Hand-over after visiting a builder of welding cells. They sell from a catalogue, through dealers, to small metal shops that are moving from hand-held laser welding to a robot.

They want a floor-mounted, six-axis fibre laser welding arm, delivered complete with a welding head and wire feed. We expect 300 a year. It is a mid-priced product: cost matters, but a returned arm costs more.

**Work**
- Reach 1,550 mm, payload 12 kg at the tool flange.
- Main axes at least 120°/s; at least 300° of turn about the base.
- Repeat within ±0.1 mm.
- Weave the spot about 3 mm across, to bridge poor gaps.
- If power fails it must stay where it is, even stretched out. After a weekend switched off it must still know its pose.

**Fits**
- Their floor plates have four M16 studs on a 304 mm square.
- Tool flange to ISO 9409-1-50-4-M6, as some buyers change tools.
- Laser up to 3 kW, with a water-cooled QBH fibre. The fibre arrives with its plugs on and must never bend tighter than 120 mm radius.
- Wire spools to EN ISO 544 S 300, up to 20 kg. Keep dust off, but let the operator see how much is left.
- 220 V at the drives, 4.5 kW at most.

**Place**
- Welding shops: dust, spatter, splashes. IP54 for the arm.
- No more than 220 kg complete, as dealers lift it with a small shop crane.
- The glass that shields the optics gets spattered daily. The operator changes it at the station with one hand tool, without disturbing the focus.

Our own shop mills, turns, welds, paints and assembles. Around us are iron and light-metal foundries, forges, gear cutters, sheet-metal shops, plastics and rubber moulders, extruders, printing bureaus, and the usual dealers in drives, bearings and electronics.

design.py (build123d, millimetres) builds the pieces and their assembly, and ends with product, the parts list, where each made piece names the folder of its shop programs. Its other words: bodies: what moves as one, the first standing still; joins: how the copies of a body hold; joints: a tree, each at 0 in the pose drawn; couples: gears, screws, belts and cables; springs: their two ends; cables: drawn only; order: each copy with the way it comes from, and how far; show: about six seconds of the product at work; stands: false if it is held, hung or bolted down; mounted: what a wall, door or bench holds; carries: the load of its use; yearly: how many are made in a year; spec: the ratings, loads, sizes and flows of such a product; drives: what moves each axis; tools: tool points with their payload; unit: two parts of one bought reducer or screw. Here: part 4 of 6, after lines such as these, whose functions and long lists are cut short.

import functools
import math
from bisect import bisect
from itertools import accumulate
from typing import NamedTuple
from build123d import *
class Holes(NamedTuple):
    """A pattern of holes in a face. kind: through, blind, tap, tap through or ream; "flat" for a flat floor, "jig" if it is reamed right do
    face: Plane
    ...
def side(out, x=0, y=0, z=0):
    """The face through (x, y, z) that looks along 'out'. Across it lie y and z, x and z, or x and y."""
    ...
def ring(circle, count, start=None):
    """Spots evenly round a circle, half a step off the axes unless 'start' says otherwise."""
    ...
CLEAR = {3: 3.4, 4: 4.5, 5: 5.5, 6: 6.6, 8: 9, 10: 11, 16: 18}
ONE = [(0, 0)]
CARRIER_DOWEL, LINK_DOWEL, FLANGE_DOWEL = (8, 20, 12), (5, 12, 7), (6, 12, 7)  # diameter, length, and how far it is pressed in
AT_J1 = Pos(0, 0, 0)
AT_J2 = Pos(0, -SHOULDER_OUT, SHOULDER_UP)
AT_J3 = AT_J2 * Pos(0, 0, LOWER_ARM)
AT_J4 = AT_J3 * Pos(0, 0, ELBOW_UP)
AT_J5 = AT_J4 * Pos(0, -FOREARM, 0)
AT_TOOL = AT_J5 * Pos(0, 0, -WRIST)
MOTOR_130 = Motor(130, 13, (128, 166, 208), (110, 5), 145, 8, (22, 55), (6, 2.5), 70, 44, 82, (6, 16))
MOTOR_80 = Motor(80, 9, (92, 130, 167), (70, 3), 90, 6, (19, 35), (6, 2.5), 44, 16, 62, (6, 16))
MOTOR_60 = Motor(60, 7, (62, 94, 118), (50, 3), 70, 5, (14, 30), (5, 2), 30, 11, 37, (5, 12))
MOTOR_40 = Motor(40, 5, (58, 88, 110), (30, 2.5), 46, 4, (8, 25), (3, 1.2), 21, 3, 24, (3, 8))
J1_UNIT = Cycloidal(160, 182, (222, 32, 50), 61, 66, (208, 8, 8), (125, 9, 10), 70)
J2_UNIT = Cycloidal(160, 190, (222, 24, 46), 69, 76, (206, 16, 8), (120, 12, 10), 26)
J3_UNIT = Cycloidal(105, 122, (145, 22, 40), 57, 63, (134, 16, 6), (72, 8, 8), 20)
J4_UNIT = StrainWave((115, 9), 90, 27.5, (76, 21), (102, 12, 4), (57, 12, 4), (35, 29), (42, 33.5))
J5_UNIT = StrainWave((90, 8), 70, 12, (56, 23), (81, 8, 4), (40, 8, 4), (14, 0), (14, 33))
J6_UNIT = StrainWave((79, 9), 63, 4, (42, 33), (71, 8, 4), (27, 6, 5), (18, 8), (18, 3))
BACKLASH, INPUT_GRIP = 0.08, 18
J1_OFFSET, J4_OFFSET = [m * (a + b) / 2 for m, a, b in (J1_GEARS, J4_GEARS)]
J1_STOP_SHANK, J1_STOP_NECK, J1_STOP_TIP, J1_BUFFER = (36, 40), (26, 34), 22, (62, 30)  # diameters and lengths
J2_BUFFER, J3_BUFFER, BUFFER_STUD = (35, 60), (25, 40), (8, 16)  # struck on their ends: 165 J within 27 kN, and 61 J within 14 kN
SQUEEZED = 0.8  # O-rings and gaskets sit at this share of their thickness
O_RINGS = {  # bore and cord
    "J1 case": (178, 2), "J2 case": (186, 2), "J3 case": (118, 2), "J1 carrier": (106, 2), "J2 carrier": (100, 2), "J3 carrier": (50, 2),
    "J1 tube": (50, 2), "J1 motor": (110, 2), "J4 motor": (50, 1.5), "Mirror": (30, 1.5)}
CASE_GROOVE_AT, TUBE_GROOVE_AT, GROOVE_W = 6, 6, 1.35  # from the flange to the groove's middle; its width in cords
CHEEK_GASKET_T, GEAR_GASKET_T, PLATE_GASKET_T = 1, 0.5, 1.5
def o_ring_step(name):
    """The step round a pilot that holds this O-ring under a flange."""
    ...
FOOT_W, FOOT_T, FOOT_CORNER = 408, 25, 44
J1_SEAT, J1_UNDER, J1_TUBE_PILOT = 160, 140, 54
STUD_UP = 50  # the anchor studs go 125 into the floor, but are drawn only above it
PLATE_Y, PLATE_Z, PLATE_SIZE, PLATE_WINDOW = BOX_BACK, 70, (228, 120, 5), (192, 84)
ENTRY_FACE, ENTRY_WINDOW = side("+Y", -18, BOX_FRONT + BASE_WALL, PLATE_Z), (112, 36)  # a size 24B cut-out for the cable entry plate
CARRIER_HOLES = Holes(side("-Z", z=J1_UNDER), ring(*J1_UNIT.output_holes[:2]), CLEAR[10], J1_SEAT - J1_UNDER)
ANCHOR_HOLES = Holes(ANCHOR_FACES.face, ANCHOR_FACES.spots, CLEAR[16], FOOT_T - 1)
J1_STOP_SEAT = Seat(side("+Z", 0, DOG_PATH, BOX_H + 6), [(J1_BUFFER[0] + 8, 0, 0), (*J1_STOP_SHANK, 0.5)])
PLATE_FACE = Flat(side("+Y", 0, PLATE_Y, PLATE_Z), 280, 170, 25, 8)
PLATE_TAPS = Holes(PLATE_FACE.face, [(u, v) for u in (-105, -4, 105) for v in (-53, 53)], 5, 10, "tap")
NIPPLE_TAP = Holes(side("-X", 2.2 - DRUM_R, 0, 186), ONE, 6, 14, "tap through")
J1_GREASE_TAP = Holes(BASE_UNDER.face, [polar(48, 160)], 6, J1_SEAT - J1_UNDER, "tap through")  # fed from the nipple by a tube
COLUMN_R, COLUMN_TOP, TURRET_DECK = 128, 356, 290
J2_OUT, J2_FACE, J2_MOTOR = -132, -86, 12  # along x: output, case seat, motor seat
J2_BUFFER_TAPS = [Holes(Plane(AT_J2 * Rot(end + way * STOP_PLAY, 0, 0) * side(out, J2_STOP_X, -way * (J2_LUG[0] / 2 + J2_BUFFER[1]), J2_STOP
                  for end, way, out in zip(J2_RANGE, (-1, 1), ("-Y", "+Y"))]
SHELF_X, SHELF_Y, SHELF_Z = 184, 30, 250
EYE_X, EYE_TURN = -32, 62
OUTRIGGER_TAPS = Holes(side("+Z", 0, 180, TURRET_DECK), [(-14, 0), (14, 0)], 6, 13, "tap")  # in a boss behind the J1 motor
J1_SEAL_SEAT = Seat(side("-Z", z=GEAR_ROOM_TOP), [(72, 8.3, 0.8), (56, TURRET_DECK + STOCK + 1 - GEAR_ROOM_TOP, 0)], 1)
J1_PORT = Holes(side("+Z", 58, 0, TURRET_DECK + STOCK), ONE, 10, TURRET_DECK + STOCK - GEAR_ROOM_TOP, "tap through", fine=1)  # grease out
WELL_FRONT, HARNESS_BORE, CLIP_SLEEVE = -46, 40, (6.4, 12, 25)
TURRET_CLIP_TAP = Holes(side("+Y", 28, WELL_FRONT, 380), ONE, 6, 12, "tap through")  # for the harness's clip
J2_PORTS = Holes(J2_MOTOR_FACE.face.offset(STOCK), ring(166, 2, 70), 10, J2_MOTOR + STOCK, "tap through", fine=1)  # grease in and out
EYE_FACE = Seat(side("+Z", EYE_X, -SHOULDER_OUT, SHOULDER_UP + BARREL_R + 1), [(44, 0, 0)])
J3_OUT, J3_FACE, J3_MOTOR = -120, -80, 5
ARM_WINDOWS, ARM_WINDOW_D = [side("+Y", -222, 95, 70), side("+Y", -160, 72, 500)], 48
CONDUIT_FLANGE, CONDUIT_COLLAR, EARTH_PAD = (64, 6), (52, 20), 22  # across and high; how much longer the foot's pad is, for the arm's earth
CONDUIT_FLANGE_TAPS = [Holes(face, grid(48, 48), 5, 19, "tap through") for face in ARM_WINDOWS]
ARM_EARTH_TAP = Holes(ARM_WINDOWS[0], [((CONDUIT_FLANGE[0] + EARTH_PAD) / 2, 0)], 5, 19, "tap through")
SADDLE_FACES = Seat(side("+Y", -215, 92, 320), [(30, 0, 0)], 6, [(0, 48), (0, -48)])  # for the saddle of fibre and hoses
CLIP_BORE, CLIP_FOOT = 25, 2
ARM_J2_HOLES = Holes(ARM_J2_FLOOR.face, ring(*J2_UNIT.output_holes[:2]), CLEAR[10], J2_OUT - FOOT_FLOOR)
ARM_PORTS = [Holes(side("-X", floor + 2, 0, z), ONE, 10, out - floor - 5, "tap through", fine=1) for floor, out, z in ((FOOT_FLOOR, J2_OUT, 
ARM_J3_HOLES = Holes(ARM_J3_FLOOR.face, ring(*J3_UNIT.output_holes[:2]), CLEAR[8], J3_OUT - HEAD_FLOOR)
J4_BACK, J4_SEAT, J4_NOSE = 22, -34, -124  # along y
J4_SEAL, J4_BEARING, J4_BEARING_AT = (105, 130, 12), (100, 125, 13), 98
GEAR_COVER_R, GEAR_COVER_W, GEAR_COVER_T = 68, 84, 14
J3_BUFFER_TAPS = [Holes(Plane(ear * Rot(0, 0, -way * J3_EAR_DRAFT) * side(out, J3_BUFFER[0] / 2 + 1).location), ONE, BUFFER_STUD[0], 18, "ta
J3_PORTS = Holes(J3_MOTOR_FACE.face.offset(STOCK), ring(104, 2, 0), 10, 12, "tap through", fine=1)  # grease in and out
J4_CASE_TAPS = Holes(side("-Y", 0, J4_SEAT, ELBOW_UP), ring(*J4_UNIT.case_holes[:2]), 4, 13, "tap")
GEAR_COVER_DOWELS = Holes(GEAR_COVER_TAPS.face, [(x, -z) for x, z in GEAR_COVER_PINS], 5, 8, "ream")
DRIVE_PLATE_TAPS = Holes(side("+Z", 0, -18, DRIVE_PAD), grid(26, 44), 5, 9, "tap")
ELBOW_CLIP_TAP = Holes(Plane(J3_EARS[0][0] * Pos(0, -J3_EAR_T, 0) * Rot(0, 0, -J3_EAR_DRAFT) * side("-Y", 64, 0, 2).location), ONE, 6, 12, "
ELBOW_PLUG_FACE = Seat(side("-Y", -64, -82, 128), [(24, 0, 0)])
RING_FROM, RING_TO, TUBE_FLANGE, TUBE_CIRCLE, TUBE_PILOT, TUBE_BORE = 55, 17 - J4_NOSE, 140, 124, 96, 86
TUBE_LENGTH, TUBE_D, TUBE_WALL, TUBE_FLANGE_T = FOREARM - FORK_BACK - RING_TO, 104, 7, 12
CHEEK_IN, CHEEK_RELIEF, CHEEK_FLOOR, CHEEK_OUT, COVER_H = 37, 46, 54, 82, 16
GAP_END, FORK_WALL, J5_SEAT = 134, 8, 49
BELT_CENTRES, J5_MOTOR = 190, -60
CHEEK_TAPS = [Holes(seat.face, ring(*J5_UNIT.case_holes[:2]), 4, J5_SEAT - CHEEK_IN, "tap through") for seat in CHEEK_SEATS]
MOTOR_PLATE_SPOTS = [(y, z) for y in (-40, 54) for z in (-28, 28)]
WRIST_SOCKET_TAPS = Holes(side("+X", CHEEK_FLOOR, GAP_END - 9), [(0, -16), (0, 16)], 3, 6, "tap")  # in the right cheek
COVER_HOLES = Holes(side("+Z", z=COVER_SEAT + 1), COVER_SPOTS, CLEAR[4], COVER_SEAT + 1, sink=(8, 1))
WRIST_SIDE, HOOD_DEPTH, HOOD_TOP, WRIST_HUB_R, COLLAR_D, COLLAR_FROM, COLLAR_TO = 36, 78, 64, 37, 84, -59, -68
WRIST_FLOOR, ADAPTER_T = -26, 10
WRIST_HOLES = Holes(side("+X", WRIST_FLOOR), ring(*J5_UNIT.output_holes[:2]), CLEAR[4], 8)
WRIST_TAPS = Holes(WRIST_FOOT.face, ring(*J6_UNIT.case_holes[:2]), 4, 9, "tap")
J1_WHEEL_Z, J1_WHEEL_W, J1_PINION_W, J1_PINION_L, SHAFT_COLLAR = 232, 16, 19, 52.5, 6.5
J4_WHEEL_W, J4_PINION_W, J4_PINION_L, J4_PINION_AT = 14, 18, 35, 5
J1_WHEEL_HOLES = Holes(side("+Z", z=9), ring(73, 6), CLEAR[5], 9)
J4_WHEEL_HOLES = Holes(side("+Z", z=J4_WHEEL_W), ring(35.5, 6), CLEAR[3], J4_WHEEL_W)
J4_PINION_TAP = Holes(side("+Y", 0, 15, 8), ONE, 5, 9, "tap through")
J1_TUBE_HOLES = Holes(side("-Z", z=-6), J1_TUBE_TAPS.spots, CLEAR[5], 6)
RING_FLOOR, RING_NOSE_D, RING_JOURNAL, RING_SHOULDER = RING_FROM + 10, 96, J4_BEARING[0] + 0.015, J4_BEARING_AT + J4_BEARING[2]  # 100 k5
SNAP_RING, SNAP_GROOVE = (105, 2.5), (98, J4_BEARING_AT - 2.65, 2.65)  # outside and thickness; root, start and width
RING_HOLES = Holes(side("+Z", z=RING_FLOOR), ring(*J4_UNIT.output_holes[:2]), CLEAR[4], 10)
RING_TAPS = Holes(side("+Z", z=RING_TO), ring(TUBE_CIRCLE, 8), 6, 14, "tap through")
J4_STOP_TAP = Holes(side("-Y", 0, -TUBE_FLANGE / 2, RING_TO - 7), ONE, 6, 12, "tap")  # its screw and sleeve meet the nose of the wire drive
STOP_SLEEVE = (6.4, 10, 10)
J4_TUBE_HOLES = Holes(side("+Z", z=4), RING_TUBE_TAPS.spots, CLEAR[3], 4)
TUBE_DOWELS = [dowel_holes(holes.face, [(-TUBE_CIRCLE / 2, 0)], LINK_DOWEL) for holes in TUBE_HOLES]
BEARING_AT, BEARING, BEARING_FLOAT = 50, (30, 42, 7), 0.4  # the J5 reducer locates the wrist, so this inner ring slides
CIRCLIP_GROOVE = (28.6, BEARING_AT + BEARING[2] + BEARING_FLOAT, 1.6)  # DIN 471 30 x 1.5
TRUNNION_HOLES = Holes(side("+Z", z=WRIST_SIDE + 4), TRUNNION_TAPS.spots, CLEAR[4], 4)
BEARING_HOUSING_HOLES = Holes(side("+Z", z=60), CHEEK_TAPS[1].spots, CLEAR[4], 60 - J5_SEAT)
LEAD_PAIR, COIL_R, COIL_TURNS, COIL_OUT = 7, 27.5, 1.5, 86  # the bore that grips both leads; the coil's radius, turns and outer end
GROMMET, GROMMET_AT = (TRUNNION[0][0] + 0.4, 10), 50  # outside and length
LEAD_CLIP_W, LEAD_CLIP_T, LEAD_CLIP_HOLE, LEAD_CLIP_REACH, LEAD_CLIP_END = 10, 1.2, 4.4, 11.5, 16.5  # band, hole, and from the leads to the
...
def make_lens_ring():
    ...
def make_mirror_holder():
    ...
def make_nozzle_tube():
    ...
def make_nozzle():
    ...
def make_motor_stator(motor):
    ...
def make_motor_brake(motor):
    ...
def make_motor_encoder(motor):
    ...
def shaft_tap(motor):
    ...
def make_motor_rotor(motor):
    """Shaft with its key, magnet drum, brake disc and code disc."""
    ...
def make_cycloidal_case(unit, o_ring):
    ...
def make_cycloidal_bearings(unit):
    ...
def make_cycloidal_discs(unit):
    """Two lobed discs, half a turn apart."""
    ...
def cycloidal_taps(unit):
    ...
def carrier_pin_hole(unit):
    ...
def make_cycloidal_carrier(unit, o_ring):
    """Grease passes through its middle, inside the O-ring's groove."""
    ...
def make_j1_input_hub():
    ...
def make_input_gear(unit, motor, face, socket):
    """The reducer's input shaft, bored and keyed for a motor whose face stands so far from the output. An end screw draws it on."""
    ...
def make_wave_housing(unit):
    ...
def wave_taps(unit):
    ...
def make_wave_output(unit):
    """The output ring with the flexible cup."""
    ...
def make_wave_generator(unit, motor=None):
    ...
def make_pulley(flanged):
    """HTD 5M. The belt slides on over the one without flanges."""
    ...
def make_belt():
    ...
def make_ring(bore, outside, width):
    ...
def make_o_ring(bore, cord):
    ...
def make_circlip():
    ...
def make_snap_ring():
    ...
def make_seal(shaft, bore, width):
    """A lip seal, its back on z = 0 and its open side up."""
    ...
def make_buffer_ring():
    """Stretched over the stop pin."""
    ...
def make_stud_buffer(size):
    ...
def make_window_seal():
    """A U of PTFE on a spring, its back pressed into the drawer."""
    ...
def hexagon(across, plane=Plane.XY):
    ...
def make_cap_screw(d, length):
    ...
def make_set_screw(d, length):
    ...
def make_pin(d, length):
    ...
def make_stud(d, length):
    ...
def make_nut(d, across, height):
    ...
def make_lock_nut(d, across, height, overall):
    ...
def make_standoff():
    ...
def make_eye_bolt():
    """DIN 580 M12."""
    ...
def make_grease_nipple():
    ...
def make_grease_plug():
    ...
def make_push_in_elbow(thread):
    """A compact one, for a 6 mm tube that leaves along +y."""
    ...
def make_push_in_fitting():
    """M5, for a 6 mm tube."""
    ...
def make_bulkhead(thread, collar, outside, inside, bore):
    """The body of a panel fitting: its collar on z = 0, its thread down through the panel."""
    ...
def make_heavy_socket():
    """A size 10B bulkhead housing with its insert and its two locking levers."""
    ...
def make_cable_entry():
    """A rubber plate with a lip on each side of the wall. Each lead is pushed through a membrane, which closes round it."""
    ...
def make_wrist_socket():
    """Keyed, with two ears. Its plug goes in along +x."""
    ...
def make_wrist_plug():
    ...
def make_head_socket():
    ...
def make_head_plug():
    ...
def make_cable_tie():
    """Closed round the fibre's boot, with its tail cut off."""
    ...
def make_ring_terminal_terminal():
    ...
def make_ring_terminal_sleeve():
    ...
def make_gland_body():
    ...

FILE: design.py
def make_gland_nut():
    low, mouth = GLAND_HEX + 1, GLAND_H - 2
    with BuildPart() as nut:
        extrude(hexagon(GLAND_ACROSS, Plane.XY.offset(low)), 10)
        revolve(half_section([(0, low), (GLAND_ACROSS - 1, low), (GLAND_ACROSS - 1, GLAND_H, 3.5), (0, GLAND_H)]), Axis.Z)
        revolve(half_section([(0, low), (GLAND_TAP.d, low), (GLAND_TAP.d, 0.7 * GLAND_H), (GLAND_INSERT, 0.7 * GLAND_H), (GLAND_INSERT, mouth - 1.5), (GLAND_BORE, mouth), (GLAND_BORE, GLAND_H), (0, GLAND_H)]),
                Axis.Z, mode=Mode.SUBTRACT)
    return nut.part


def make_gland_insert():
    """Slit to each of its holes, which is not drawn"""
    top, sizes = GLAND_H - 2, [MOTOR_LEADS[k, which][2] for k in (5, 6) for which in (0, 1)]
    return turned([(0, GLAND_HEX), (GLAND_INSERT, GLAND_HEX), (GLAND_INSERT, top - 1.5), (GLAND_BORE, top), (0, top)], *[Holes(side("+Z", z=top), [spot], d, top) for spot, d in zip(GLAND_SPOTS, sizes)])


def make_clamp_half():
    """The bundle runs along y, and the other half lies on z = 0."""
    w, h, high = CLAMP_HALF
    with BuildPart() as half:
        extrude(plate(w, h, 3), high)
        revolve(half_section([(0, -h / 2), (BUNDLE_D + 3, -h / 2), (BUNDLE_D, 4 - h / 2), (BUNDLE_D, h / 2 - 4), (BUNDLE_D + 3, h / 2), (0, h / 2)], side("+Y")), Axis.Y, mode=Mode.SUBTRACT)
        machine(Holes(side("+Z", z=high), CLAMP_SPOTS, CLEAR[6], high, sink=CLAMP_SINK))
    return half.part


def make_conduit_flange_half():
    """Its bore flares at the mouth. The rib that sits in a groove of the conduit is left out"""
    (across, thick), (collar, high) = CONDUIT_FLANGE, CONDUIT_COLLAR
    with BuildPart() as half:
        extrude(plate(across, across, 7), thick)
        add(post(Plane.XY, collar, high))
        revolve(half_section([(0, 0), (HARNESS_BORE + 2, 0), (HARNESS_BORE, 2), (HARNESS_BORE, high - 8), (HARNESS_BORE + 2, high - 3), (HARNESS_BORE + 7, high), (0, high)]), Axis.Z, mode=Mode.SUBTRACT)
        machine(Holes(side("+Z", z=thick), CONDUIT_FLANGE_TAPS[0].spots, CLEAR[5], thick))
        split(bisect_by=Plane.YZ)
    return half.part


def clip_centre(bore):
    """How far the bundle lies beside the screw, and over the face."""
    return -bore / 2 - 8, bore / 2 + 2.5


def make_hose_clip(bore):
    """A rubber-lined pipe clip. The hoses run along y, beside the screw."""
    centre = clip_centre(bore)
    with BuildPart() as clip:
        with BuildSketch(Plane.XZ):
            add(outline([(centre[0], 0), (8, 0), (8, CLIP_FOOT), (centre[0], CLIP_FOOT)]))
            with Locations(centre):
                Circle(centre[1] - 0.2)
                Circle(bore / 2, mode=Mode.SUBTRACT)
        extrude(amount=7.5, both=True)
        machine(Holes(side("+Z", z=CLIP_FOOT), ONE, 6.4, CLIP_FOOT))
    return clip.part


def make_lead_clip():
    """A nylon P-clip, closed. The leads run along x, beside the screw."""
    with BuildPart() as clip:
        with BuildSketch(Plane.YZ):
            with Locations((LEAD_CLIP_REACH - LEAD_CLIP_END / 2, LEAD_CLIP_T)):
                Rectangle(LEAD_CLIP_END, 2 * LEAD_CLIP_T)
            with Locations((LEAD_CLIP_REACH, LEAD_CLIP_UP)):
                Circle(LEAD_CLIP_UP)
                Circle(LEAD_PAIR / 2, mode=Mode.SUBTRACT)
        extrude(amount=LEAD_CLIP_W / 2, both=True)
        fillet(clip.edges().filter_by(Axis.Z).group_by(Axis.Y)[0], 0.4 * LEAD_CLIP_W)
        machine(Holes(side("+Z", z=2 * LEAD_CLIP_T), ONE, LEAD_CLIP_HOLE, 2 * LEAD_CLIP_T))
    return clip.part


def make_trunnion_grommet():
    """Squeezed into the trunnion. Its slit is not drawn"""
    d, length = GROMMET
    return turned([(LEAD_PAIR, 0), (d, 0, 1), (d, length), (LEAD_PAIR, length, 1)])


# ---------------------------------------------------------------- bought: welding equipment
DRIVE_TAPS = Holes(side("-Z"), DRIVE_SPOTS, 5, 10, "blind flat")
WIRE_LINE = 30


def make_wire_drive():
    with BuildPart() as drive:
        extrude(plate(76, 92, 6), 56)
        fillet(drive.edges().group_by(Axis.Z)[-1], 3)
        add(lathed([(0, 56), (52, 56), (52, 104, 4), (0, 104)], side("+Z", 0, 10)))
        add(post(side("+Y", 0, -60, WIRE_LINE), 16, 120))
        add(post(side("+X", 38, 0, WIRE_LINE), 20, 9))
        add(post(side("+Y", 0, -60, WIRE_LINE), 3, 120), mode=Mode.SUBTRACT)
        machine(DRIVE_TAPS)
    return drive.part


GUARD_TOP = 182


def make_conduit_fitting():
    """The conduit's end fitting with its spring guard."""
    coils = [(d, z) for k in range(18) for d, z in ((12, 85 + 5 * k), (16, 86 + 5 * k), (16, 88 + 5 * k), (12, 89 + 5 * k))]
    return turned([(3, -17), (5, -17), (10, -10), (10, 0), (20, 0), (20, 6, 1), (14, 6), (14, 10), (18, 10, 1), (18, 84, 1), (12, 84), *coils, (12, GUARD_TOP), (9.4, GUARD_TOP), (9.4, 10), (3, 10)])


def make_wire_tip():
    return turned([(2.8, -5), (4, -5, 0.3), (4, 0), (6, 0), (6, 5), (3, TIP_L), (1.4, TIP_L), (1.4, 0)])


def make_fibre_receptacle():
    """QBH, with the pin hole of its bayonet collar."""
    return turned([(15, -RECEPTACLE_THREAD), (20, -RECEPTACLE_THREAD), (20, 0), (27, 0), (27, 2), (29, 2, 0.6), (29, 24, 0.6), (27, 24), (27, 26), (29, 26, 0.6), (29, 40), (25, RECEPTACLE_L), (15, RECEPTACLE_L)],
                  Holes(Plane(Rot(0, 0, 35) * side("-Y", 0, -14.5, 30).location), ONE, 3, 2, "blind flat"))


def make_fibre_plug():
    """QBH, with its water jacket and its stiff boot."""
    with BuildPart() as plug:
        revolve(half_section([(0, -QBH_NOSE), (14.95, -QBH_NOSE, 1), (14.95, 0), (QBH_D, 0, 2), (QBH_D, QBH_L), (12, QBH_BOOT), (0, QBH_BOOT)]), Axis.Z)
        extrude(plate(25, 11, 3, QBH_PORTS.face), -10)
        revolve(half_section([(16, 5), (23, 5), (23, 11), (16, 11)]), Axis.Z, mode=Mode.SUBTRACT)
        machine(QBH_PORTS, QBH_PORTS._replace(d=4, depth=11))
    return plug.part


def make_camera():
    with BuildPart() as camera:
        extrude(plate(32, 32, 3, side("+Z", 8)), 40)
        fillet(camera.edges().group_by(Axis.Z)[-1], 2)
        add(post(Plane.XY.offset(1), 20, -7))
    return camera.part


def make_wobble_motor():
    """The mirror's face lies on the shaft's axis, and turns the beam from the cross way down to the nozzle."""
    with BuildPart() as motor:
        (across, along, thick), pilot, middle = WOBBLE_MIRROR, WOBBLE_PORT.d - 0.1, -HEAD_T / 2
        extrude(plate(30, 44, 5), 4)
        revolve(half_section([(0, middle + along / 2 - 1), (4, middle + along / 2 - 1), (4, -6), (pilot, -6), (pilot, 0), (22, 0), (22, 40, 1.5), (0, 40)]), Axis.Z)
        add(box((-across / 2, across / 2), (-thick, 0), (middle - along / 2, middle + along / 2)).rotate(Axis.Z, -45))
        machine(Holes(side("+Z", z=4), WOBBLE_TAPS.spots, CLEAR[3], 3.1))
    return motor.part


def make_lens(focal):
    d, t = LENS
    radius = 0.45 * focal  # fused silica at 1070 nm
    crown = t + radius - math.sqrt(radius ** 2 - 7.4 ** 2)
    with BuildPart() as lens:
        with BuildSketch(Plane.XZ):
            with BuildLine():
                Polyline((0, 0), (d / 2, 0), (d / 2, t), (7.4, t))
                RadiusArc((7.4, t), (0, crown), -radius)
                Line((0, crown), (0, 0))
            make_face()
        revolve(axis=Axis.Z)
    return lens.part


def make_disc(d, t):
    return turned([(0, 0), (d, 0), (d, t), (0, t)])


def make_display():
    with BuildPart() as display:
        extrude(plate(*DISPLAY[:2], 3.2), DISPLAY[2])
        extrude(plate(DISPLAY[0] - 5, DISPLAY[1] - 5, 3), DISPLAY[2] + 2)
    return display.part


def make_gooseneck(path):
    with BuildPart() as neck:
        add(bent_tube(path, 8, 4))
        add(lathed([(4, -6), (8, -6), (8, 0), (10, 0), (10, 8, 0.6), (4, 8)]))
        add(lathed([(4, 6), (8, 6), (8, 0), (10, 0), (10, -8, 0.6), (4, -8)], Plane(path_end(*path))))
    return neck.part


def make_lamp():
    return turned([(8, 0), (11, 0), (25, 20), (25, 26), (17, 50), (13, 50), (13, 48), (0, 48), (0, 7), (8, 7)])


def make_lead_bush():
    """Its barrel is squeezed into the lamp post."""
    barrel = POST_LEAD.d + 0.2
    return turned([(4.6, -1.8), (barrel, -1.8), (barrel, 0), (9, 0), (9, 1.2, 0.4), (4.6, 1.2, 0.3)])


def make_pointer():
    return turned([(8, 0), (11, 0, 0.5), (11, 10), (8, 15), (0, 15), (0, 7), (8, 7)])


# ---------------------------------------------------------------- where the pieces sit
def on(frame, out, x=0, y=0, z=0):
    return frame * side(out, x, y, z).location


def spin(angle):
    return Rot(0, 0, angle)


def lift(z):
    return Pos(0, 0, z)


FLIP = Rot(180, 0, 0)
UNIT_AT = {1: lift(J1_SEAT), 2: on(AT_J2, "+X", J2_OUT), 3: on(AT_J3, "+X", J3_OUT), 4: on(AT_J4, "-Y", y=J4_SEAT),
           5: on(AT_J5, "+X", -J5_SEAT - J5_UNIT.flange[1]), 6: on(AT_J5, "-Z", z=COLLAR_TO - ADAPTER_T)}

GEAR_COVER_Y = J4_BACK + SQUEEZED * GEAR_GASKET_T
GEAR_COVER_AT = on(AT_J4, "+Y", y=GEAR_COVER_Y)
MOTOR_PLATE_AT = on(AT_J5, "-X", J5_MOTOR, BELT_CENTRES)
ADAPTER_AT = AT_J5 * lift(COLLAR_TO)
ROTOR_AT = {1: on(AT_J1, "-Z", 0, J1_OFFSET, TURRET_DECK) * spin(90), 2: on(AT_J2, "-X", J2_MOTOR), 3: on(AT_J3, "-X", J3_MOTOR),
            4: on(AT_J4, "-Y", 0, GEAR_COVER_Y + GEAR_COVER_T, -J4_OFFSET), 5: MOTOR_PLATE_AT, 6: on(ADAPTER_AT, "-Z", z=3)}
MOTOR_AT = {k: ROTOR_AT[k] * spin(turn) for k, turn in {1: 180, 2: 180, 3: 0, 4: 0, 5: 90, 6: 90}.items()}
MOTORS = {1: MOTOR_130, 2: MOTOR_130, 3: MOTOR_80, 4: MOTOR_60, 5: MOTOR_60, 6: MOTOR_40}
J1_PINION_AT = ROTOR_AT[1] * lift(SHAFT_COLLAR)
J4_PINION_PLACE = ROTOR_AT[4] * lift(J4_PINION_AT)
J4_GEAR_AT = on(AT_J4, "+Y", y=J4_SEAT + J4_UNIT.input_end[1])
FORWARD = on(AT_J4, "-Y")
TUBE_AT = FORWARD * lift(RING_TO)
PULLEY_AT = [on(AT_J5, "-X", PULLEY_X, y) for y in (0, BELT_CENTRES)]
RIGHT = on(AT_J5, "+X")
COVER_AT = [on(AT_J5, out) * lift(CHEEK_OUT + SQUEEZED * CHEEK_GASKET_T) for out in ("-X", "+X")]
PLATE_AT = PLATE_FACE.face.location * lift(SQUEEZED * PLATE_GASKET_T)
EARTH_AT = PLATE_AT * Pos(*EARTH_TAP.spots[0], PLATE_SIZE[2] + 1)
BOARD_PLACE = PLATE_AT * Pos(*BOARD_AT, -STANDOFF) * FLIP
GREASE_ELBOWS_AT = [NIPPLE_TAP.face.location * lift(-NIPPLE_TAP.depth) * FLIP * spin(90), places(J1_GREASE_TAP)[0] * spin(70)]
J1_STOP_AT = J1_STOP_SEAT.face.location
ARM_EARTH_AT = AT_J2 * places(ARM_EARTH_TAP)[0] * lift(1) * spin(90)
GLAND_AT = GEAR_COVER_AT * lift(GEAR_COVER_T + GLAND_WASHER[2])
WRIST_SOCKET_AT = AT_J5 * WRIST_SOCKET_TAPS.face.location
LEAD_CLIP_AT = RIGHT * places(LEAD_CLIP_TAP)[0]
DRIVE_PLATE_AT = AT_J3 * DRIVE_PLATE_TAPS.face.location
DRIVE_AT = DRIVE_PLATE_AT * Pos(DRIVE_X, DRIVE_Y, PLATE_T)
HOLDER_AT, SADDLE_AT, OUTRIGGER_AT = DRIVE_PLATE_AT * lift(PLATE_T), AT_J2 * SADDLE_FACES.face.location, OUTRIGGER_TAPS.face.location
CLAMPS_AT = [frame * taps.face.location * lift(CLAMP_HALF[2]) for frame, strap in ((HOLDER_AT, HOLDER), (SADDLE_AT, SADDLE), (OUTRIGGER_AT, OUTRIGGER)) for taps in strap.taps]  # from the head to the floor
CONDUIT_FLANGES_AT = [AT_J2 * face.location for face in ARM_WINDOWS]
FLANGE_HALVES_AT = [frame * spin(turn) for frame in CONDUIT_FLANGES_AT for turn in (0, 180)]
HARNESS_CLIPS_AT = [TURRET_CLIP_TAP.face.location * lift(CLIP_SLEEVE[2]), AT_J3 * places(ELBOW_CLIP_TAP)[0]]
PORTS_AT = [frame * place for frame, ports in ((AT_J1, J2_PORTS), (AT_J2, ARM_PORTS[0]), (AT_J2, ARM_PORTS[1]), (AT_J3, J3_PORTS), (AT_J1, J1_PORT), (GEAR_COVER_AT, J4_PORT)) for place in places(ports)]
RIM_AT = AT_SPOOL * lift(DISH_DEPTH + DISH_T)
AXLE_AT = AT_SPOOL * lift(DISH_T)
CONDUIT_AT = CONDUIT_TAP.face.location
AT_HEAD = AT_TOOL * lift(-HEAD_DOWN)
FIBRE_AT, FOCUS_AT, NOZZLE_AT = [AT_HEAD * port.face.location for port in (FIBRE_PORT, FOCUS_PORT, NOZZLE_PORT)]
QBH_AT = FIBRE_AT * lift(COLLIMATOR_L + LOCK_RING[1] + FOCUS_TRAVEL)
QBH_PLUG_AT = QBH_AT * lift(RECEPTACLE_L)
COUPLING_CLIP_AT = AT_TOOL * COUPLING_TAP.face.location
COUPLING_AT = on(COUPLING_CLIP_AT, "-Y", clip_centre(CLIP_BORE)[0], 0, clip_centre(CLIP_BORE)[1])
MIRROR_AT = AT_HEAD * BEAM_WAYS[3].face.location
DISPLAY_AT, POST_AT, GUIDE_HOLDER_AT = [AT_HEAD * taps.face.location for taps in (DISPLAY_TAPS, POST_TAPS, GUIDE_TAPS)]
DRAWER_AT = AT_HEAD * Pos(0, BEAM_Y, HEAD_FOOT - 0.1)
GUIDE_AT = GUIDE_HOLDER_AT * GUIDE_BORE.face.location * lift(-GUIDE_IN) * spin(90)
LINER_AT = GUIDE_HOLDER_AT * LINER_PORT.face.location
NECK_AT = [POST_AT * POST_PORT.face.location * turn for turn in (lift(-POST_HEAD) * FLIP * spin(180), spin(180))]
ELBOWS_AT = [place * spin(turn) for place, turn in zip([AT_HEAD * port.face.location for port in WATER_PORTS] + [QBH_PLUG_AT * place for place in places(QBH_PORTS)], (180, 0, 180, 0))]


def heads(frame, holes):
    return [frame * place * lift(-holes.sink[1]) for place in places(holes)]


def over(frame, z, spots):
    return [frame * Pos(u, v, z) for u, v in spots]


def pins(size, *spots):
    """Pins that are pressed in at these spots."""
    d, length, pressed = size
    return [place * lift(-pressed) * make_pin(d, length) for place in spots]


def motor_screws(k):
    return over(MOTOR_AT[k] * FLIP, MOTORS[k].flange, ring(MOTORS[k].circle, 4))


def case_screws(k, unit):
    return over(UNIT_AT[k] * FLIP, -unit.flange[1], ring(*unit.case_holes[:2]))


WASHERS = {8: (8.4, 16, 1.6), 10: (10.5, 20, 2)}  # ISO 7089, 300 HV: the carriers' screws bear on the aluminium through these
LEAD_CLIP_WASHER = (4.3, 9, 0.8)  # ISO 7089
SCREWS = {  # ISO 4762: thread, length and where the heads bear
    "J1 carrier screw": (10, 35, heads(AT_J1, CARRIER_HOLES)),
    "J1 case screw": (8, 35, case_screws(1, J1_UNIT)),
    "J1 gear screw": (5, 16, heads(lift(J1_WHEEL_Z), J1_WHEEL_HOLES)),
    "J1 pinion screw": (6, 20, [J1_PINION_AT * lift(J1_PINION_L + 4)]),
    "J1 motor screw": (8, 30, motor_screws(1)),
    "J1 tube screw": (5, 16, heads(lift(J1_UNDER), J1_TUBE_HOLES)),
    "J2 case screw": (8, 40, case_screws(2, J2_UNIT)),
    "J2 input screw": (6, 30, [ROTOR_AT[2] * lift(MOTOR_130.shaft[1] + INPUT_GRIP)]),
    "J2 motor screw": (8, 30, motor_screws(2)),
    "J2 carrier screw": (10, 45, [place * lift(WASHERS[10][2]) for place in heads(AT_J2, ARM_J2_HOLES)]),
    "J3 case screw": (6, 30, case_screws(3, J3_UNIT)),
    "J3 input screw": (6, 30, [ROTOR_AT[3] * lift(MOTOR_80.shaft[1] + INPUT_GRIP)]),
    "J3 motor screw": (6, 20, motor_screws(3)),
    "J3 carrier screw": (8, 30, [place * lift(WASHERS[8][2]) for place in heads(AT_J2, ARM_J3_HOLES)]),
    "J4 case screw": (4, 20, over(UNIT_AT[4], J4_UNIT.flange[1], J4_CASE_TAPS.spots)),
    "J4 gear screw": (3, 18, heads(J4_GEAR_AT, J4_WHEEL_HOLES)),
    "J4 motor screw": (5, 14, motor_screws(4)),
    "Gear cover screw": (5, 25, heads(GEAR_COVER_AT, GEAR_COVER_HOLES)),
    "Output ring screw": (4, 16, heads(FORWARD, RING_HOLES)),
    "J4 stop screw": (6, 20, over(FORWARD * J4_STOP_TAP.face.location, STOP_SLEEVE[2], ONE)),
    "J4 tube screw": (3, 12, heads(FORWARD * lift(RING_FLOOR), J4_TUBE_HOLES)),
    "Forearm screw": (6, 25, over(TUBE_AT, TUBE_FLANGE_T, RING_TAPS.spots) + over(TUBE_AT * FLIP, TUBE_FLANGE_T - TUBE_LENGTH, RING_TAPS.spots)),
    "J5 case screw": (4, 16, over(UNIT_AT[5] * FLIP, 0, CHEEK_TAPS[0].spots)),
    "J5 motor screw": (5, 12, motor_screws(5)),
    "Motor plate screw": (5, 16, over(MOTOR_PLATE_AT, PLATE_T, MOTOR_PLATE_SPOTS)),
    "Wrist screw": (4, 16, heads(AT_J5, WRIST_HOLES)),
    "Trunnion screw": (4, 12, heads(RIGHT, TRUNNION_HOLES)),
    "Bearing housing screw": (4, 20, heads(RIGHT, BEARING_HOUSING_HOLES)),
    "Cover screw": (4, 12, [place for frame in COVER_AT for place in heads(frame, COVER_HOLES)]),
    "J6 input screw with thread lock": (3, 8, [ROTOR_AT[6] * lift(MOTOR_40.shaft[1] + 2)]),
    "J6 motor screw": (4, 12, motor_screws(6)),
    "J6 case screw": (4, 25, over(UNIT_AT[6], J6_UNIT.flange[1], WRIST_TAPS.spots)),
    "Flange screw": (5, 12, heads(AT_TOOL, FLANGE_HOLES)),
    "Plate screw": (5, 14, over(PLATE_AT, PLATE_SIZE[2], PLATE_TAPS.spots)),
    "Socket screw": (4, 8, over(PLATE_AT, PLATE_SIZE[2] + 4, SOCKET_TAPS.spots)),
    "Board screw": (3, 6, over(BOARD_PLACE, BOARD_SIZE[2], BOARD_SPOTS)),
    "Earth screw": (5, 8, [EARTH_AT * lift(1)]),
    "Bracket screw with thread lock": (8, 25, heads(AT_J1, BRACKET_HOLES[0])),
    "Axle screw": (6, 20, over(AT_SPOOL * FLIP, BRACKET_T, AXLE_SPOTS)),
    "Shell screw": (3, 8, over(RIM_AT, COVER_T, SHELL_SPOTS)),
    "Drive plate screw": (5, 18, heads(HOLDER_AT, HOLDER.holes)),
    "Wire drive screw": (5, 12, over(DRIVE_AT * FLIP, PLATE_T, DRIVE_SPOTS)),
    "Saddle screw": (6, 16, heads(SADDLE_AT, SADDLE.holes)),
    "Outrigger screw": (6, 16, heads(OUTRIGGER_AT, OUTRIGGER.holes)),
    "Hose clamp screw with thread lock": (6, 35, [place for frame in CLAMPS_AT for place in over(frame, CLAMP_HALF[2] - CLAMP_SINK[1], CLAMP_SPOTS)]),
    "Conduit flange screw": (5, 16, [place * lift(CONDUIT_FLANGE[1]) for taps in CONDUIT_FLANGE_TAPS for place in heads(AT_J2, taps)]),
    "Arm earth screw": (5, 12, [ARM_EARTH_AT * lift(1)]),
    "Adapter screw": (6, 20, heads(AT_TOOL, HEAD_ADAPTER_HOLES)),
    "Head screw": (5, 50, heads(AT_HEAD, HEAD_HOLES)),
    "Block screw": (3, 30, heads(AT_HEAD, BLOCK_HOLES)),
    "Display screw": (3, 12, heads(DISPLAY_AT, DISPLAY_HOLES)),
    "Mirror screw": (3, 10, heads(MIRROR_AT, MIRROR_PLUG_HOLES)),
    "Wobble motor screw": (3, 8, over(AT_HEAD * WOBBLE_PORT.face.location, 4, WOBBLE_TAPS.spots)),
    "Post screw": (3, 16, heads(POST_AT, POST_HOLES)),
    "Guide holder screw": (3, 12, heads(GUIDE_HOLDER_AT, GUIDE_HOLES)),
    "Clip screw": (6, 12, [HARNESS_CLIPS_AT[1] * lift(CLIP_FOOT)]),
    "Turret clip screw": (6, 35, [HARNESS_CLIPS_AT[0] * lift(CLIP_FOOT)]),
    "Coupling clip screw": (6, 12, [COUPLING_CLIP_AT * lift(CLIP_FOOT)]),
    "Wrist socket screw": (3, 8, over(WRIST_SOCKET_AT, 3, WRIST_SOCKET_TAPS.spots)),
    "Lead clip screw with thread lock": (4, 12, [LEAD_CLIP_AT * lift(2 * LEAD_CLIP_T + LEAD_CLIP_WASHER[2])]),
    "Drawer screw": (4, 16, [AT_HEAD * DRAWER_TAP.face.location * lift(16 - DRAWER_TAP.depth - 0.05)]),
}


def screws(name):
    d, length, spots = SCREWS[name]
    return [place * make_cap_screw(d, length) for place in spots]


def each(spots, piece):
    return [place * piece for place in spots]


def under_flange(frame, name):
    """An O-ring in a step that goes up from this frame."""
    return frame * lift(o_ring_step(name)[1] / 2) * make_o_ring(*O_RINGS[name])


def motor_parts(make, *joints):
    return each([(ROTOR_AT if make is make_motor_rotor else MOTOR_AT)[k] for k in joints], make(MOTORS[joints[0]]))


ANCHORS = places(ANCHOR_HOLES)

if __name__ == "__main__":
    assembly = Compound(children=[
        AT_J1 * make_base(),  # Base-1
        *each([place * lift(STUD_UP + 1 - FOOT_T) for place in ANCHORS], make_stud(16, STUD_UP)),  # Anchor stud
        *each(ANCHORS, make_ring(17, 30, 3)),  # Anchor washer
        *each([place * lift(3) for place in ANCHORS], make_nut(16, 24, 14.8)),  # Anchor nut
        NIPPLE_TAP.face.location * make_grease_nipple(),  # Grease nipple-1
        *each(GREASE_ELBOWS_AT, make_push_in_elbow(6)),  # Grease elbow
        ENTRY_FACE.location * make_cable_entry(),  # Cable entry plate-1
        PLATE_AT * lift(-(1 + SQUEEZED) / 2 * PLATE_GASKET_T) * make_plate_gasket(),  # Plate gasket-1
        PLATE_AT * make_connector_plate(),  # Connector plate-1
        *each(over(PLATE_AT, PLATE_SIZE[2], SOCKETS[:1]), make_heavy_socket()),  # Power socket
        *each(over(PLATE_AT, PLATE_SIZE[2], SOCKETS[1:]), make_heavy_socket()),  # Encoder socket
        *each(over(PLATE_AT, PLATE_SIZE[2], [USER_SOCKET]), make_bulkhead(20, 24, 12, 13, 8)),  # User socket
        *each(over(PLATE_AT * FLIP, 0, [(USER_SOCKET[0], -USER_SOCKET[1])]), make_nut(20, 23, 3)),  # User socket nut
        *each(over(PLATE_AT, PLATE_SIZE[2], AIR_PORTS), make_bulkhead(14, 18, 14, 18, 6)),  # Air union
        *each(over(PLATE_AT * FLIP, 0, [(u, -v) for u, v in AIR_PORTS]), make_nut(14, 17, 4)),  # Air union nut
        *each([EARTH_AT * lift(-1), ARM_EARTH_AT * lift(-1)], make_ring(5.3, 10, 1)),  # Earth washer
        *each([EARTH_AT, ARM_EARTH_AT], make_ring_terminal_terminal()),  # Earth terminal
        *each([EARTH_AT, ARM_EARTH_AT], make_ring_terminal_sleeve()),  # Earth terminal sleeve
        *each(over(BOARD_PLACE, -STANDOFF, BOARD_SPOTS), make_standoff()),  # Standoff
        BOARD_PLACE * make_battery_board(),  # Battery board-1
        J1_STOP_AT * make_j1_stop_pin(),  # J1 stop pin-1
        J1_STOP_AT * lift(J1_STOP_NECK[1]) * make_buffer_ring(),  # J1 stop buffer-1
        *each([tap.face.location for tap in J2_BUFFER_TAPS], make_stud_buffer(J2_BUFFER)),  # J2 stop buffer
        *each([AT_J3 * tap.face.location for tap in J3_BUFFER_TAPS], make_stud_buffer(J3_BUFFER)),  # J3 stop buffer
        *pins(CARRIER_DOWEL, *[UNIT_AT[k] * places(carrier_pin_hole(unit))[0] for k, unit in enumerate((J1_UNIT, J2_UNIT, J3_UNIT), 1)]),  # Carrier dowel
        UNIT_AT[1] * make_cycloidal_case(J1_UNIT, "J1 case"),  # J1 reducer case-1
        UNIT_AT[1] * make_cycloidal_bearings(J1_UNIT),  # J1 reducer main bearings-1
        UNIT_AT[1] * make_cycloidal_discs(J1_UNIT),  # J1 reducer discs-1
        UNIT_AT[1] * make_cycloidal_carrier(J1_UNIT, "J1 carrier"),  # J1 reducer carrier-1
        UNIT_AT[1] * lift(J1_UNIT.flange[2] + CASE_GROOVE_AT) * make_o_ring(*O_RINGS["J1 case"]),  # J1 case O-ring-1
        under_flange(UNIT_AT[1], "J1 carrier"),  # J1 carrier O-ring-1
        UNIT_AT[1] * make_j1_input_hub(),  # J1 reducer input-1
        lift(J1_WHEEL_Z) * make_j1_centre_gear(),  # J1 centre gear-1
        J1_PINION_AT * make_j1_pinion(),  # J1 pinion-1
        J1_PINION_AT * lift(J1_PINION_L) * make_end_washer(),  # End washer-1
        lift(J1_UNDER) * make_j1_cable_tube(),  # J1 cable tube-1
        lift(J1_UNDER + TUBE_GROOVE_AT) * make_o_ring(*O_RINGS["J1 tube"]),  # J1 tube O-ring-1
        under_flange(ROTOR_AT[1], "J1 motor"),  # J1 motor O-ring-1
        J1_SEAL_SEAT.face.offset(-J1_SEAL_SEAT.steps[0][1]).location * make_seal(50, 72, 8),  # J1 lip seal-1
        AT_J1 * make_turret(),  # Turret-1
        EYE_FACE.face.location * spin(EYE_TURN) * make_eye_bolt(),  # Eye bolt-1
        *motor_parts(make_motor_stator, 1, 2),  # Motor 2 kW stator
        *motor_parts(make_motor_brake, 1, 2),  # Motor 2 kW brake
        *motor_parts(make_motor_encoder, 1, 2),  # Motor 2 kW encoder
        *motor_parts(make_motor_rotor, 1, 2),  # Motor 2 kW rotor
        UNIT_AT[2] * make_cycloidal_case(J2_UNIT, "J2 case"),  # J2 reducer case-1
        UNIT_AT[2] * make_cycloidal_bearings(J2_UNIT),  # J2 reducer main bearings-1
        UNIT_AT[2] * make_cycloidal_discs(J2_UNIT),  # J2 reducer discs-1
        UNIT_AT[2] * make_cycloidal_carrier(J2_UNIT, "J2 carrier"),  # J2 reducer carrier-1
        UNIT_AT[2] * lift(J2_UNIT.flange[2] + CASE_GROOVE_AT) * make_o_ring(*O_RINGS["J2 case"]),  # J2 case O-ring-1
        under_flange(UNIT_AT[2], "J2 carrier"),  # J2 carrier O-ring-1
        UNIT_AT[2] * make_input_gear(J2_UNIT, MOTOR_130, J2_MOTOR - J2_OUT, 40),  # J2 reducer input-1
        ROTOR_AT[2] * lift(6.3) * make_seal(40, 62, 7),  # J2 lip seal-1
        AT_J2 * make_lower_arm(),  # Lower arm-1
        *each(heads(AT_J2, ARM_J2_HOLES), make_ring(*WASHERS[10])),  # J2 carrier washer
        *each(heads(AT_J2, ARM_J3_HOLES), make_ring(*WASHERS[8])),  # J3 carrier washer
        UNIT_AT[3] * make_cycloidal_case(J3_UNIT, "J3 case"),  # J3 reducer case-1
        UNIT_AT[3] * make_cycloidal_bearings(J3_UNIT),  # J3 reducer main bearings-1
        UNIT_AT[3] * make_cycloidal_discs(J3_UNIT),  # J3 reducer discs-1
        UNIT_AT[3] * make_cycloidal_carrier(J3_UNIT, "J3 carrier"),  # J3 reducer carrier-1
        UNIT_AT[3] * lift(J3_UNIT.flange[2] + CASE_GROOVE_AT) * make_o_ring(*O_RINGS["J3 case"]),  # J3 case O-ring-1
        under_flange(UNIT_AT[3], "J3 carrier"),  # J3 carrier O-ring-1
        UNIT_AT[3] * make_input_gear(J3_UNIT, MOTOR_80, J3_MOTOR - J3_OUT, 30),  # J3 reducer input-1
        ROTOR_AT[3] * lift(4.3) * make_seal(30, 47, 7),  # J3 lip seal-1
        *motor_parts(make_motor_stator, 3),  # Motor 750 W stator
        *motor_parts(make_motor_brake, 3),  # Motor 750 W brake
        *motor_parts(make_motor_encoder, 3),  # Motor 750 W encoder
        *motor_parts(make_motor_rotor, 3),  # Motor 750 W rotor
        AT_J3 * make_elbow_housing(),  # Elbow housing-1
        AT_J3 * ELBOW_PLUG_FACE.face.location * make_grease_plug(),  # Grease plug-1
        *each(PORTS_AT, make_set_screw(10, 8)),  # Port plug
        UNIT_AT[4] * make_wave_housing(J4_UNIT),  # J4 reducer housing-1
        UNIT_AT[4] * make_wave_output(J4_UNIT),  # J4 reducer output-1
        UNIT_AT[4] * make_wave_generator(J4_UNIT),  # J4 wave generator-1
        J4_GEAR_AT * make_j4_gear(),  # J4 gear-1
        J4_PINION_PLACE * make_j4_pinion(),  # J4 pinion-1
        J4_PINION_PLACE * J4_PINION_TAP.face.location * make_set_screw(5, 8),  # Pinion set screw-1
        GEAR_COVER_AT * make_j4_gear_cover(),  # J4 gear cover-1
        GEAR_COVER_AT * lift(-(1 + SQUEEZED) / 2 * GEAR_GASKET_T) * make_gear_cover_gasket(),  # Gear cover gasket-1
        under_flange(ROTOR_AT[4], "J4 motor"),  # J4 motor O-ring-1
        *each(over(GEAR_COVER_AT, J4_BACK - GEAR_COVER_Y - GEAR_COVER_DOWELS.depth, GEAR_COVER_DOWELS.spots), make_pin(5, 16)),  # Cover dowel

        GEAR_COVER_AT * lift(GEAR_COVER_SEAL.steps[0][1]) * FLIP * make_seal(25, 40, 7),  # J4 rear lip seal-1
        GLAND_AT * lift(-GLAND_WASHER[2]) * make_ring(*GLAND_WASHER),  # Gland washer-1
        GLAND_AT * make_gland_body(),  # Gland body-1
        GLAND_AT * make_gland_insert(),  # Gland insert-1
        GLAND_AT * make_gland_nut(),  # Gland nut-1
        FORWARD * lift(-J4_NOSE) * FLIP * make_seal(*J4_SEAL),  # J4 front lip seal-1
        FORWARD * lift(J4_BEARING_AT) * make_ring(J4_BEARING[0], 112.4, J4_BEARING[2]),  # J4 bearing inner ring-1
        FORWARD * lift(J4_BEARING_AT) * make_ring(112.5, *J4_BEARING[1:]),  # J4 bearing outer ring-1
        FORWARD * lift(J4_BEARING_AT - SNAP_RING[1] - 0.05) * make_snap_ring(),  # J4 snap ring-1
        *motor_parts(make_motor_stator, 4, 5),  # Motor 200 W stator
        *motor_parts(make_motor_brake, 4, 5),  # Motor 200 W brake
        *motor_parts(make_motor_encoder, 4, 5),  # Motor 200 W encoder
        *motor_parts(make_motor_rotor, 4, 5),  # Motor 200 W rotor
        FORWARD * make_j4_output_ring(),  # J4 output ring-1
        FORWARD * J4_STOP_TAP.face.location * make_ring(*STOP_SLEEVE),  # Stop sleeve-1
        FORWARD * lift(RING_FLOOR) * make_j4_cable_tube(),  # J4 cable tube-1
        TUBE_AT * make_forearm_tube(),  # Forearm tube-1
        *pins(LINK_DOWEL, *[TUBE_AT * places(hole)[0] for hole in TUBE_DOWELS]),  # Forearm dowel
        AT_J5 * make_fork(),  # Fork-1
        WRIST_SOCKET_AT * make_wrist_socket(),  # Wrist socket-1
        WRIST_SOCKET_AT * make_wrist_plug(),  # Wrist plug-1
        *each(COVER_AT, make_cheek_cover()),  # Cheek cover
        *each([place * lift(-(1 + SQUEEZED) / 2 * CHEEK_GASKET_T) for place in COVER_AT], make_cheek_gasket()),  # Cheek gasket
        UNIT_AT[5] * make_wave_housing(J5_UNIT),  # J5 reducer housing-1
        UNIT_AT[5] * make_wave_output(J5_UNIT),  # J5 reducer output-1
        UNIT_AT[5] * make_wave_generator(J5_UNIT, MOTOR_60),  # J5 wave generator-1
        MOTOR_PLATE_AT * make_j5_motor_plate(),  # J5 motor plate-1
        PULLEY_AT[0] * make_pulley(False),  # Plain pulley-1
        PULLEY_AT[1] * make_pulley(True),  # Flanged pulley-1
        *each([on(place, "+Y", 0, 13, PULLEY_HUB / 2) for place in PULLEY_AT], make_set_screw(4, 6)),  # Pulley set screw
        PULLEY_AT[0] * lift(PULLEY_HUB + PULLEY_RIM + PULLEY_FACE / 2) * make_belt(),  # Toothed belt-1
        AT_J5 * make_wrist_body(),  # Wrist body-1
        RIGHT * make_trunnion(),  # Trunnion-1
        RIGHT * make_bearing_housing(),  # Bearing housing-1
        RIGHT * lift(BEARING_AT) * make_ring(BEARING[0], 34.2, BEARING[2]),  # Support bearing inner ring-1
        RIGHT * lift(BEARING_AT) * make_ring(34.3, *BEARING[1:]),  # Support bearing outer ring-1
        RIGHT * lift(CIRCLIP_GROOVE[1] + 0.05) * make_circlip(),  # Circlip-1
        RIGHT * lift(GROMMET_AT) * make_trunnion_grommet(),  # Trunnion grommet-1
        LEAD_CLIP_AT * make_lead_clip(),  # Lead clip-1
        LEAD_CLIP_AT * lift(2 * LEAD_CLIP_T) * make_ring(*LEAD_CLIP_WASHER),  # Lead clip washer-1
        ADAPTER_AT * make_j6_motor_adapter(),  # J6 motor adapter-1
        *motor_parts(make_motor_stator, 6),  # Motor 100 W stator
        *motor_parts(make_motor_brake, 6),  # Motor 100 W brake
        *motor_parts(make_motor_encoder, 6),  # Motor 100 W encoder
        *motor_parts(make_motor_rotor, 6),  # Motor 100 W rotor
        UNIT_AT[6] * make_wave_housing(J6_UNIT),  # J6 reducer housing-1
        UNIT_AT[6] * make_wave_output(J6_UNIT),  # J6 reducer output-1
        UNIT_AT[6] * make_wave_generator(J6_UNIT, MOTOR_40),  # J6 wave generator-1
        AT_TOOL * make_tool_flange(),  # Tool flange-1
        *pins(FLANGE_DOWEL, AT_TOOL * places(FLANGE_PIN)[0]),  # Flange dowel
        AT_TOOL * make_head_adapter(),  # Head adapter-1
        *pins(LINK_DOWEL, *[AT_TOOL * place for place in places(HEAD_DOWELS)]),  # Head dowel
        COUPLING_AT * make_head_socket(),  # Head socket-1
        COUPLING_AT * make_head_plug(),  # Head plug-1
        AT_HEAD * make_head_body(),  # Head body-1
        AT_HEAD * make_window_block(),  # Window block-1
        DRAWER_AT * make_window_drawer(),  # Window drawer-1
        FOCUS_AT * lift(WINDOW_DOWN) * FLIP * make_disc(*WINDOW),  # Protective window-1
        FOCUS_AT * lift(WINDOW_SEAL[2]) * FLIP * make_window_seal(),  # Window seal-1
        FIBRE_AT * lift(-FIBRE_PORT.depth) * FLIP * make_lens(COLLIMATING_F),  # Collimating lens-1
        FOCUS_AT * lift(-FOCUS_PORT.depth) * FLIP * make_lens(FOCUSING_F),  # Focusing lens-1
        *each([frame * lift(LENS_RING_L - port.depth) * FLIP for frame, port in ((FOCUS_AT, FOCUS_PORT), (FIBRE_AT, FIBRE_PORT))], make_lens_ring()),  # Lens ring
        FIBRE_AT * make_collimator_tube(),  # Collimator tube-1
        QBH_AT * make_fibre_receptacle(),  # Fibre receptacle-1
        FIBRE_AT * lift(COLLIMATOR_L) * make_ring(20, *LOCK_RING),  # Focus lock ring-1
        QBH_PLUG_AT * make_fibre_plug(),  # Fibre plug-1
        *each([QBH_PLUG_AT * lift(z) * spin(turn) for z, turn in zip(QBH_TIES, (105, 55))], make_cable_tie()),  # Cable tie
        MIRROR_AT * make_mirror_holder(),  # Mirror holder-1
        MIRROR_AT * MIRROR_FACE.offset(-MIRROR[1]).location * make_disc(*MIRROR),  # Fixed mirror-1
        under_flange(MIRROR_AT * lift(MIRROR_GAP) * FLIP, "Mirror"),  # Mirror O-ring-1
        *each(over(MIRROR_AT, 5, MIRROR_JACKS.spots), make_set_screw(3, 5)),  # Mirror set screw
        AT_HEAD * WOBBLE_PORT.face.location * make_wobble_motor(),  # Wobble motor-1
        AT_HEAD * CAMERA_PORT.face.location * make_camera(),  # Camera-1
        DISPLAY_AT * make_display(),  # Display-1
        DISPLAY_AT * make_display_case(),  # Display case-1
        NOZZLE_AT * make_nozzle_tube(),  # Nozzle tube-1
        NOZZLE_AT * lift(106) * make_nozzle(),  # Nozzle-1
        *each(ELBOWS_AT, make_push_in_elbow(5)),  # Water elbow
        AT_HEAD * GAS_PORT.face.location * make_push_in_fitting(),  # Gas fitting-1
        POST_AT * make_lamp_post(),  # Lamp post-1
        POST_AT * Pos(0, -POST_DROP, POST_T) * make_lead_bush(),  # Lead grommet-1
        NECK_AT[0] * make_gooseneck(LAMP_NECK),  # Lamp gooseneck-1
        NECK_AT[0] * path_end(*LAMP_NECK) * make_lamp(),  # Lamp-1
        NECK_AT[1] * make_gooseneck(POINTER_NECK),  # Pointer gooseneck-1
        NECK_AT[1] * path_end(*POINTER_NECK) * make_pointer(),  # Alignment laser-1
        GUIDE_HOLDER_AT * make_wire_guide_holder(),  # Wire guide holder-1
        GUIDE_AT * make_wire_guide(),  # Wire guide-1
        GUIDE_AT * path_end(*GUIDE_PATH) * make_wire_tip(),  # Wire tip-1
        LINER_AT * make_push_in_fitting(),  # Liner fitting-1
        GUIDE_HOLDER_AT * GUIDE_SET_TAP.face.location * make_set_screw(4, 5),  # Guide set screw-1
        HOLDER_AT * make_hose_holder(),  # Hose holder-1
        SADDLE_AT * make_hose_saddle(),  # Hose saddle-1
        OUTRIGGER_AT * make_hose_outrigger(),  # Hose outrigger-1
        *each([frame * turn for frame in CLAMPS_AT for turn in (FLIP, Pos())], make_clamp_half()),  # Hose clamp half
        *each(FLANGE_HALVES_AT, make_conduit_flange_half()),  # Conduit flange half
        COUPLING_CLIP_AT * make_hose_clip(CLIP_BORE),  # Hose clip-1
        TURRET_CLIP_TAP.face.location * make_ring(*CLIP_SLEEVE),  # Clip sleeve-1
        *each(HARNESS_CLIPS_AT, make_hose_clip(HARNESS_BORE)),  # Harness clip
        DRIVE_PLATE_AT * make_wire_drive_plate(),  # Wire drive plate-1
        DRIVE_AT * make_wire_drive(),  # Wire drive-1
        AT_J1 * make_spool_bracket(),  # Spool bracket-1
        on(AT_J1, "-Y", upright(BRACKET_T, BRACKET_T)[0], SHELF_Y + PLATE_T / 2, SHELF_Z + BRACKET_T) * make_spool_gusset(),  # Spool gusset-1
        RIM_AT * FLIP * make_spool_dish(),  # Spool dish-1
        RIM_AT * make_spool_cover(),  # Spool cover-1
        *each(over(RIM_AT * FLIP, DISH_T, SHELL_SPOTS), make_lock_nut(3, 5.5, 2.4, 4)),  # Shell nut
        *each(over(AT_SPOOL, 0, AXLE_SPOTS), make_ring(*DISH_SLEEVE)),  # Dish sleeve
        AXLE_AT * make_spool_axle(),  # Spool axle-1
        AXLE_AT * make_spool_hub(),  # Spool hub-1
        AXLE_AT * make_spool_nut(),  # Spool nut-1
        AXLE_AT * lift(94) * make_ring(10.5, 20, 2),  # Drag washer-1
        AXLE_AT * lift(96) * make_drag_spring(),  # Drag spring-1
        AXLE_AT * lift(96 + DRAG_SPRING[2]) * make_lock_nut(10, 16, 8.4, 11.4),  # Axle nut-1
        CONDUIT_AT * make_conduit_fitting(),  # Conduit fitting-1
        *screws("J1 carrier screw"),  # J1 carrier screw
        *screws("J1 case screw"),  # J1 case screw
        *screws("J1 gear screw"),  # J1 gear screw
        *screws("J1 pinion screw"),  # J1 pinion screw
        *screws("J1 motor screw"),  # J1 motor screw
        *screws("J1 tube screw"),  # J1 tube screw
        *screws("J2 case screw"),  # J2 case screw
        *screws("J2 motor screw"),  # J2 motor screw
        *screws("J2 carrier screw"),  # J2 carrier screw
        *screws("J3 case screw"),  # J3 case screw
        *screws("J3 motor screw"),  # J3 motor screw
        *screws("J3 carrier screw"),  # J3 carrier screw
        *screws("J4 case screw"),  # J4 case screw
        *screws("J4 gear screw"),  # J4 gear screw
        *screws("J4 motor screw"),  # J4 motor screw
        *screws("Gear cover screw"),  # Gear cover screw
        *screws("Output ring screw"),  # Output ring screw
        *screws("J4 stop screw"),  # J4 stop screw
        *screws("J4 tube screw"),  # J4 tube screw
        *screws("Forearm screw"),  # Forearm screw
        *screws("J5 case screw"),  # J5 case screw
        *screws("J5 motor screw"),  # J5 motor screw
        *screws("Motor plate screw"),  # Motor plate screw
        *screws("Wrist screw"),  # Wrist screw
        *screws("Trunnion screw"),  # Trunnion screw
        *screws("Bearing housing screw"),  # Bearing housing screw
        *screws("Cover screw"),  # Cover screw
        *screws("J6 motor screw"),  # J6 motor screw
        *screws("J6 case screw"),  # J6 case screw
        *screws("Flange screw"),  # Flange screw
        *screws("Plate screw"),  # Plate screw
        *screws("Socket screw"),  # Socket screw
        *screws("Board screw"),  # Board screw
        *screws("Earth screw"),  # Earth screw
        *screws("Bracket screw with thread lock"),  # Bracket screw with thread lock
        *screws("Axle screw"),  # Axle screw
        *screws("Shell screw"),  # Shell screw
        *screws("Drive plate screw"),  # Drive plate screw
        *screws("Wire drive screw"),  # Wire drive screw
        *screws("Saddle screw"),  # Saddle screw
        *screws("Outrigger screw"),  # Outrigger screw
        *screws("Hose clamp screw with thread lock"),  # Hose clamp screw with thread lock
        *screws("Conduit flange screw"),  # Conduit flange screw
        *screws("Arm earth screw"),  # Arm earth screw
        *screws("Adapter screw"),  # Adapter screw
        *screws("Head screw"),  # Head screw
        *screws("Block screw"),  # Block screw
        *screws("Display screw"),  # Display screw
        *screws("Mirror screw"),  # Mirror screw
        *screws("Wobble motor screw"),  # Wobble motor screw
        *screws("Post screw"),  # Post screw
        *screws("Guide holder screw"),  # Guide holder screw
        *screws("Drawer screw"),  # Drawer screw
        *screws("J2 input screw"),  # J2 input screw
        *screws("J3 input screw"),  # J3 input screw
        *screws("J6 input screw with thread lock"),  # J6 input screw with thread lock
        *screws("Clip screw"),  # Clip screw
        *screws("Turret clip screw"),  # Turret clip screw
        *screws("Coupling clip screw"),  # Coupling clip screw
        *screws("Wrist socket screw"),  # Wrist socket screw
        *screws("Lead clip screw with thread lock"),  # Lead clip screw with thread lock
    ])


# ---------------------------------------------------------------- the product
def at(frame, x=0, y=0, z=0):
    return [round(v, 3) for v in (frame * Pos(x, y, z)).position]


def way(frame, x=0, y=0, z=1):
    return [round(v, 5) + 0.0 for v in (frame * Pos(x, y, z)).position - frame.position]


def made(name, material, finish, **more):
    return {name: {"folder": name.lower().replace(" ", "_"), "material": material, "finish": finish, **more}}


def bought(name, what, material, finish, grams, *threads, **more):
    return {name: {"bought": what, "material": material, "finish": finish, "grams": grams, **({"threads": list(threads)} if threads else {}), **more}}


def thread(male, d, pitch, start, end, frame=Pos()):
    return {"male": male, "d": d, "pitch": pitch, "from": at(frame, z=start), "to": at(frame, z=end)}


def tapped(holes):
    return [thread(False, holes.d, holes.pitch, 0, -holes.depth, place) for place in places(holes)]


def servo(name, what, size, grams):
    what = f"AC servo motor {what}, shaft oil seal, 17-bit multi-turn absolute encoder"
    return {**bought(f"{name} stator", what, "aluminium", "black paint", round(grams * 0.58)), **bought(f"{name} brake", what, "steel", "black paint", round(grams * 0.17)),
            **bought(f"{name} encoder", what, "aluminium", "black paint", round(grams * 0.04)), **bought(f"{name} rotor", what, "steel", "bright steel", round(grams * 0.21), *tapped(shaft_tap(size)))}


def cycloidal(name, what, unit, grams, finish, *input_threads):
    return {**bought(f"{name} case", what, "alloy steel", finish, round(grams * 0.33)), **bought(f"{name} main bearings", what, "bearing steel", "ground steel", round(grams * 0.06)),
            **bought(f"{name} discs", what, "bearing steel", "blackened steel", round(grams * 0.09)),
            **bought(f"{name} carrier", what, "alloy steel", "grey steel", round(grams * 0.47), *tapped(cycloidal_taps(unit))),
            **bought(f"{name} input", what, "alloy steel", "bright steel", round(grams * 0.05), *input_threads)}


def strain_wave(joint, what, unit, grams, finish, *input_threads):
    return {**bought(f"{joint} reducer housing", what, "alloy steel", finish, round(grams * 0.68)),
            **bought(f"{joint} reducer output", what, "bearing steel", "bright steel", round(grams * 0.22), *tapped(wave_taps(unit))),
            **bought(f"{joint} wave generator", what, "alloy steel", "bright steel", round(grams * 0.1), *input_threads)}


def seal(name, size, grams):
    return bought(name, f"rotary shaft seal {size}, type A, nbr", "rubber NBR", "black rubber", grams)


def sleeve(name, size):
    bore, outside, length = size
    return bought(name, f"steel spacer sleeve {bore:g} x {outside:g} x {length:g}", "steel", "zinc steel", round(0.0062 * (outside ** 2 - bore ** 2) * length, 1))


def copies(*names):
    """All copies of these screws; any other name stands for its first copy, or for the one it numbers."""
    return [copy for name in names for copy in ([f"{name}-{k + 1}" for k in range(len(SCREWS[name][2]))] if name in SCREWS else [name if "-" in name or "@" in name else f"{name}-1"])]


def numbered(name, first, last):
    return [f"{name}-{k}" for k in range(first, last + 1)]
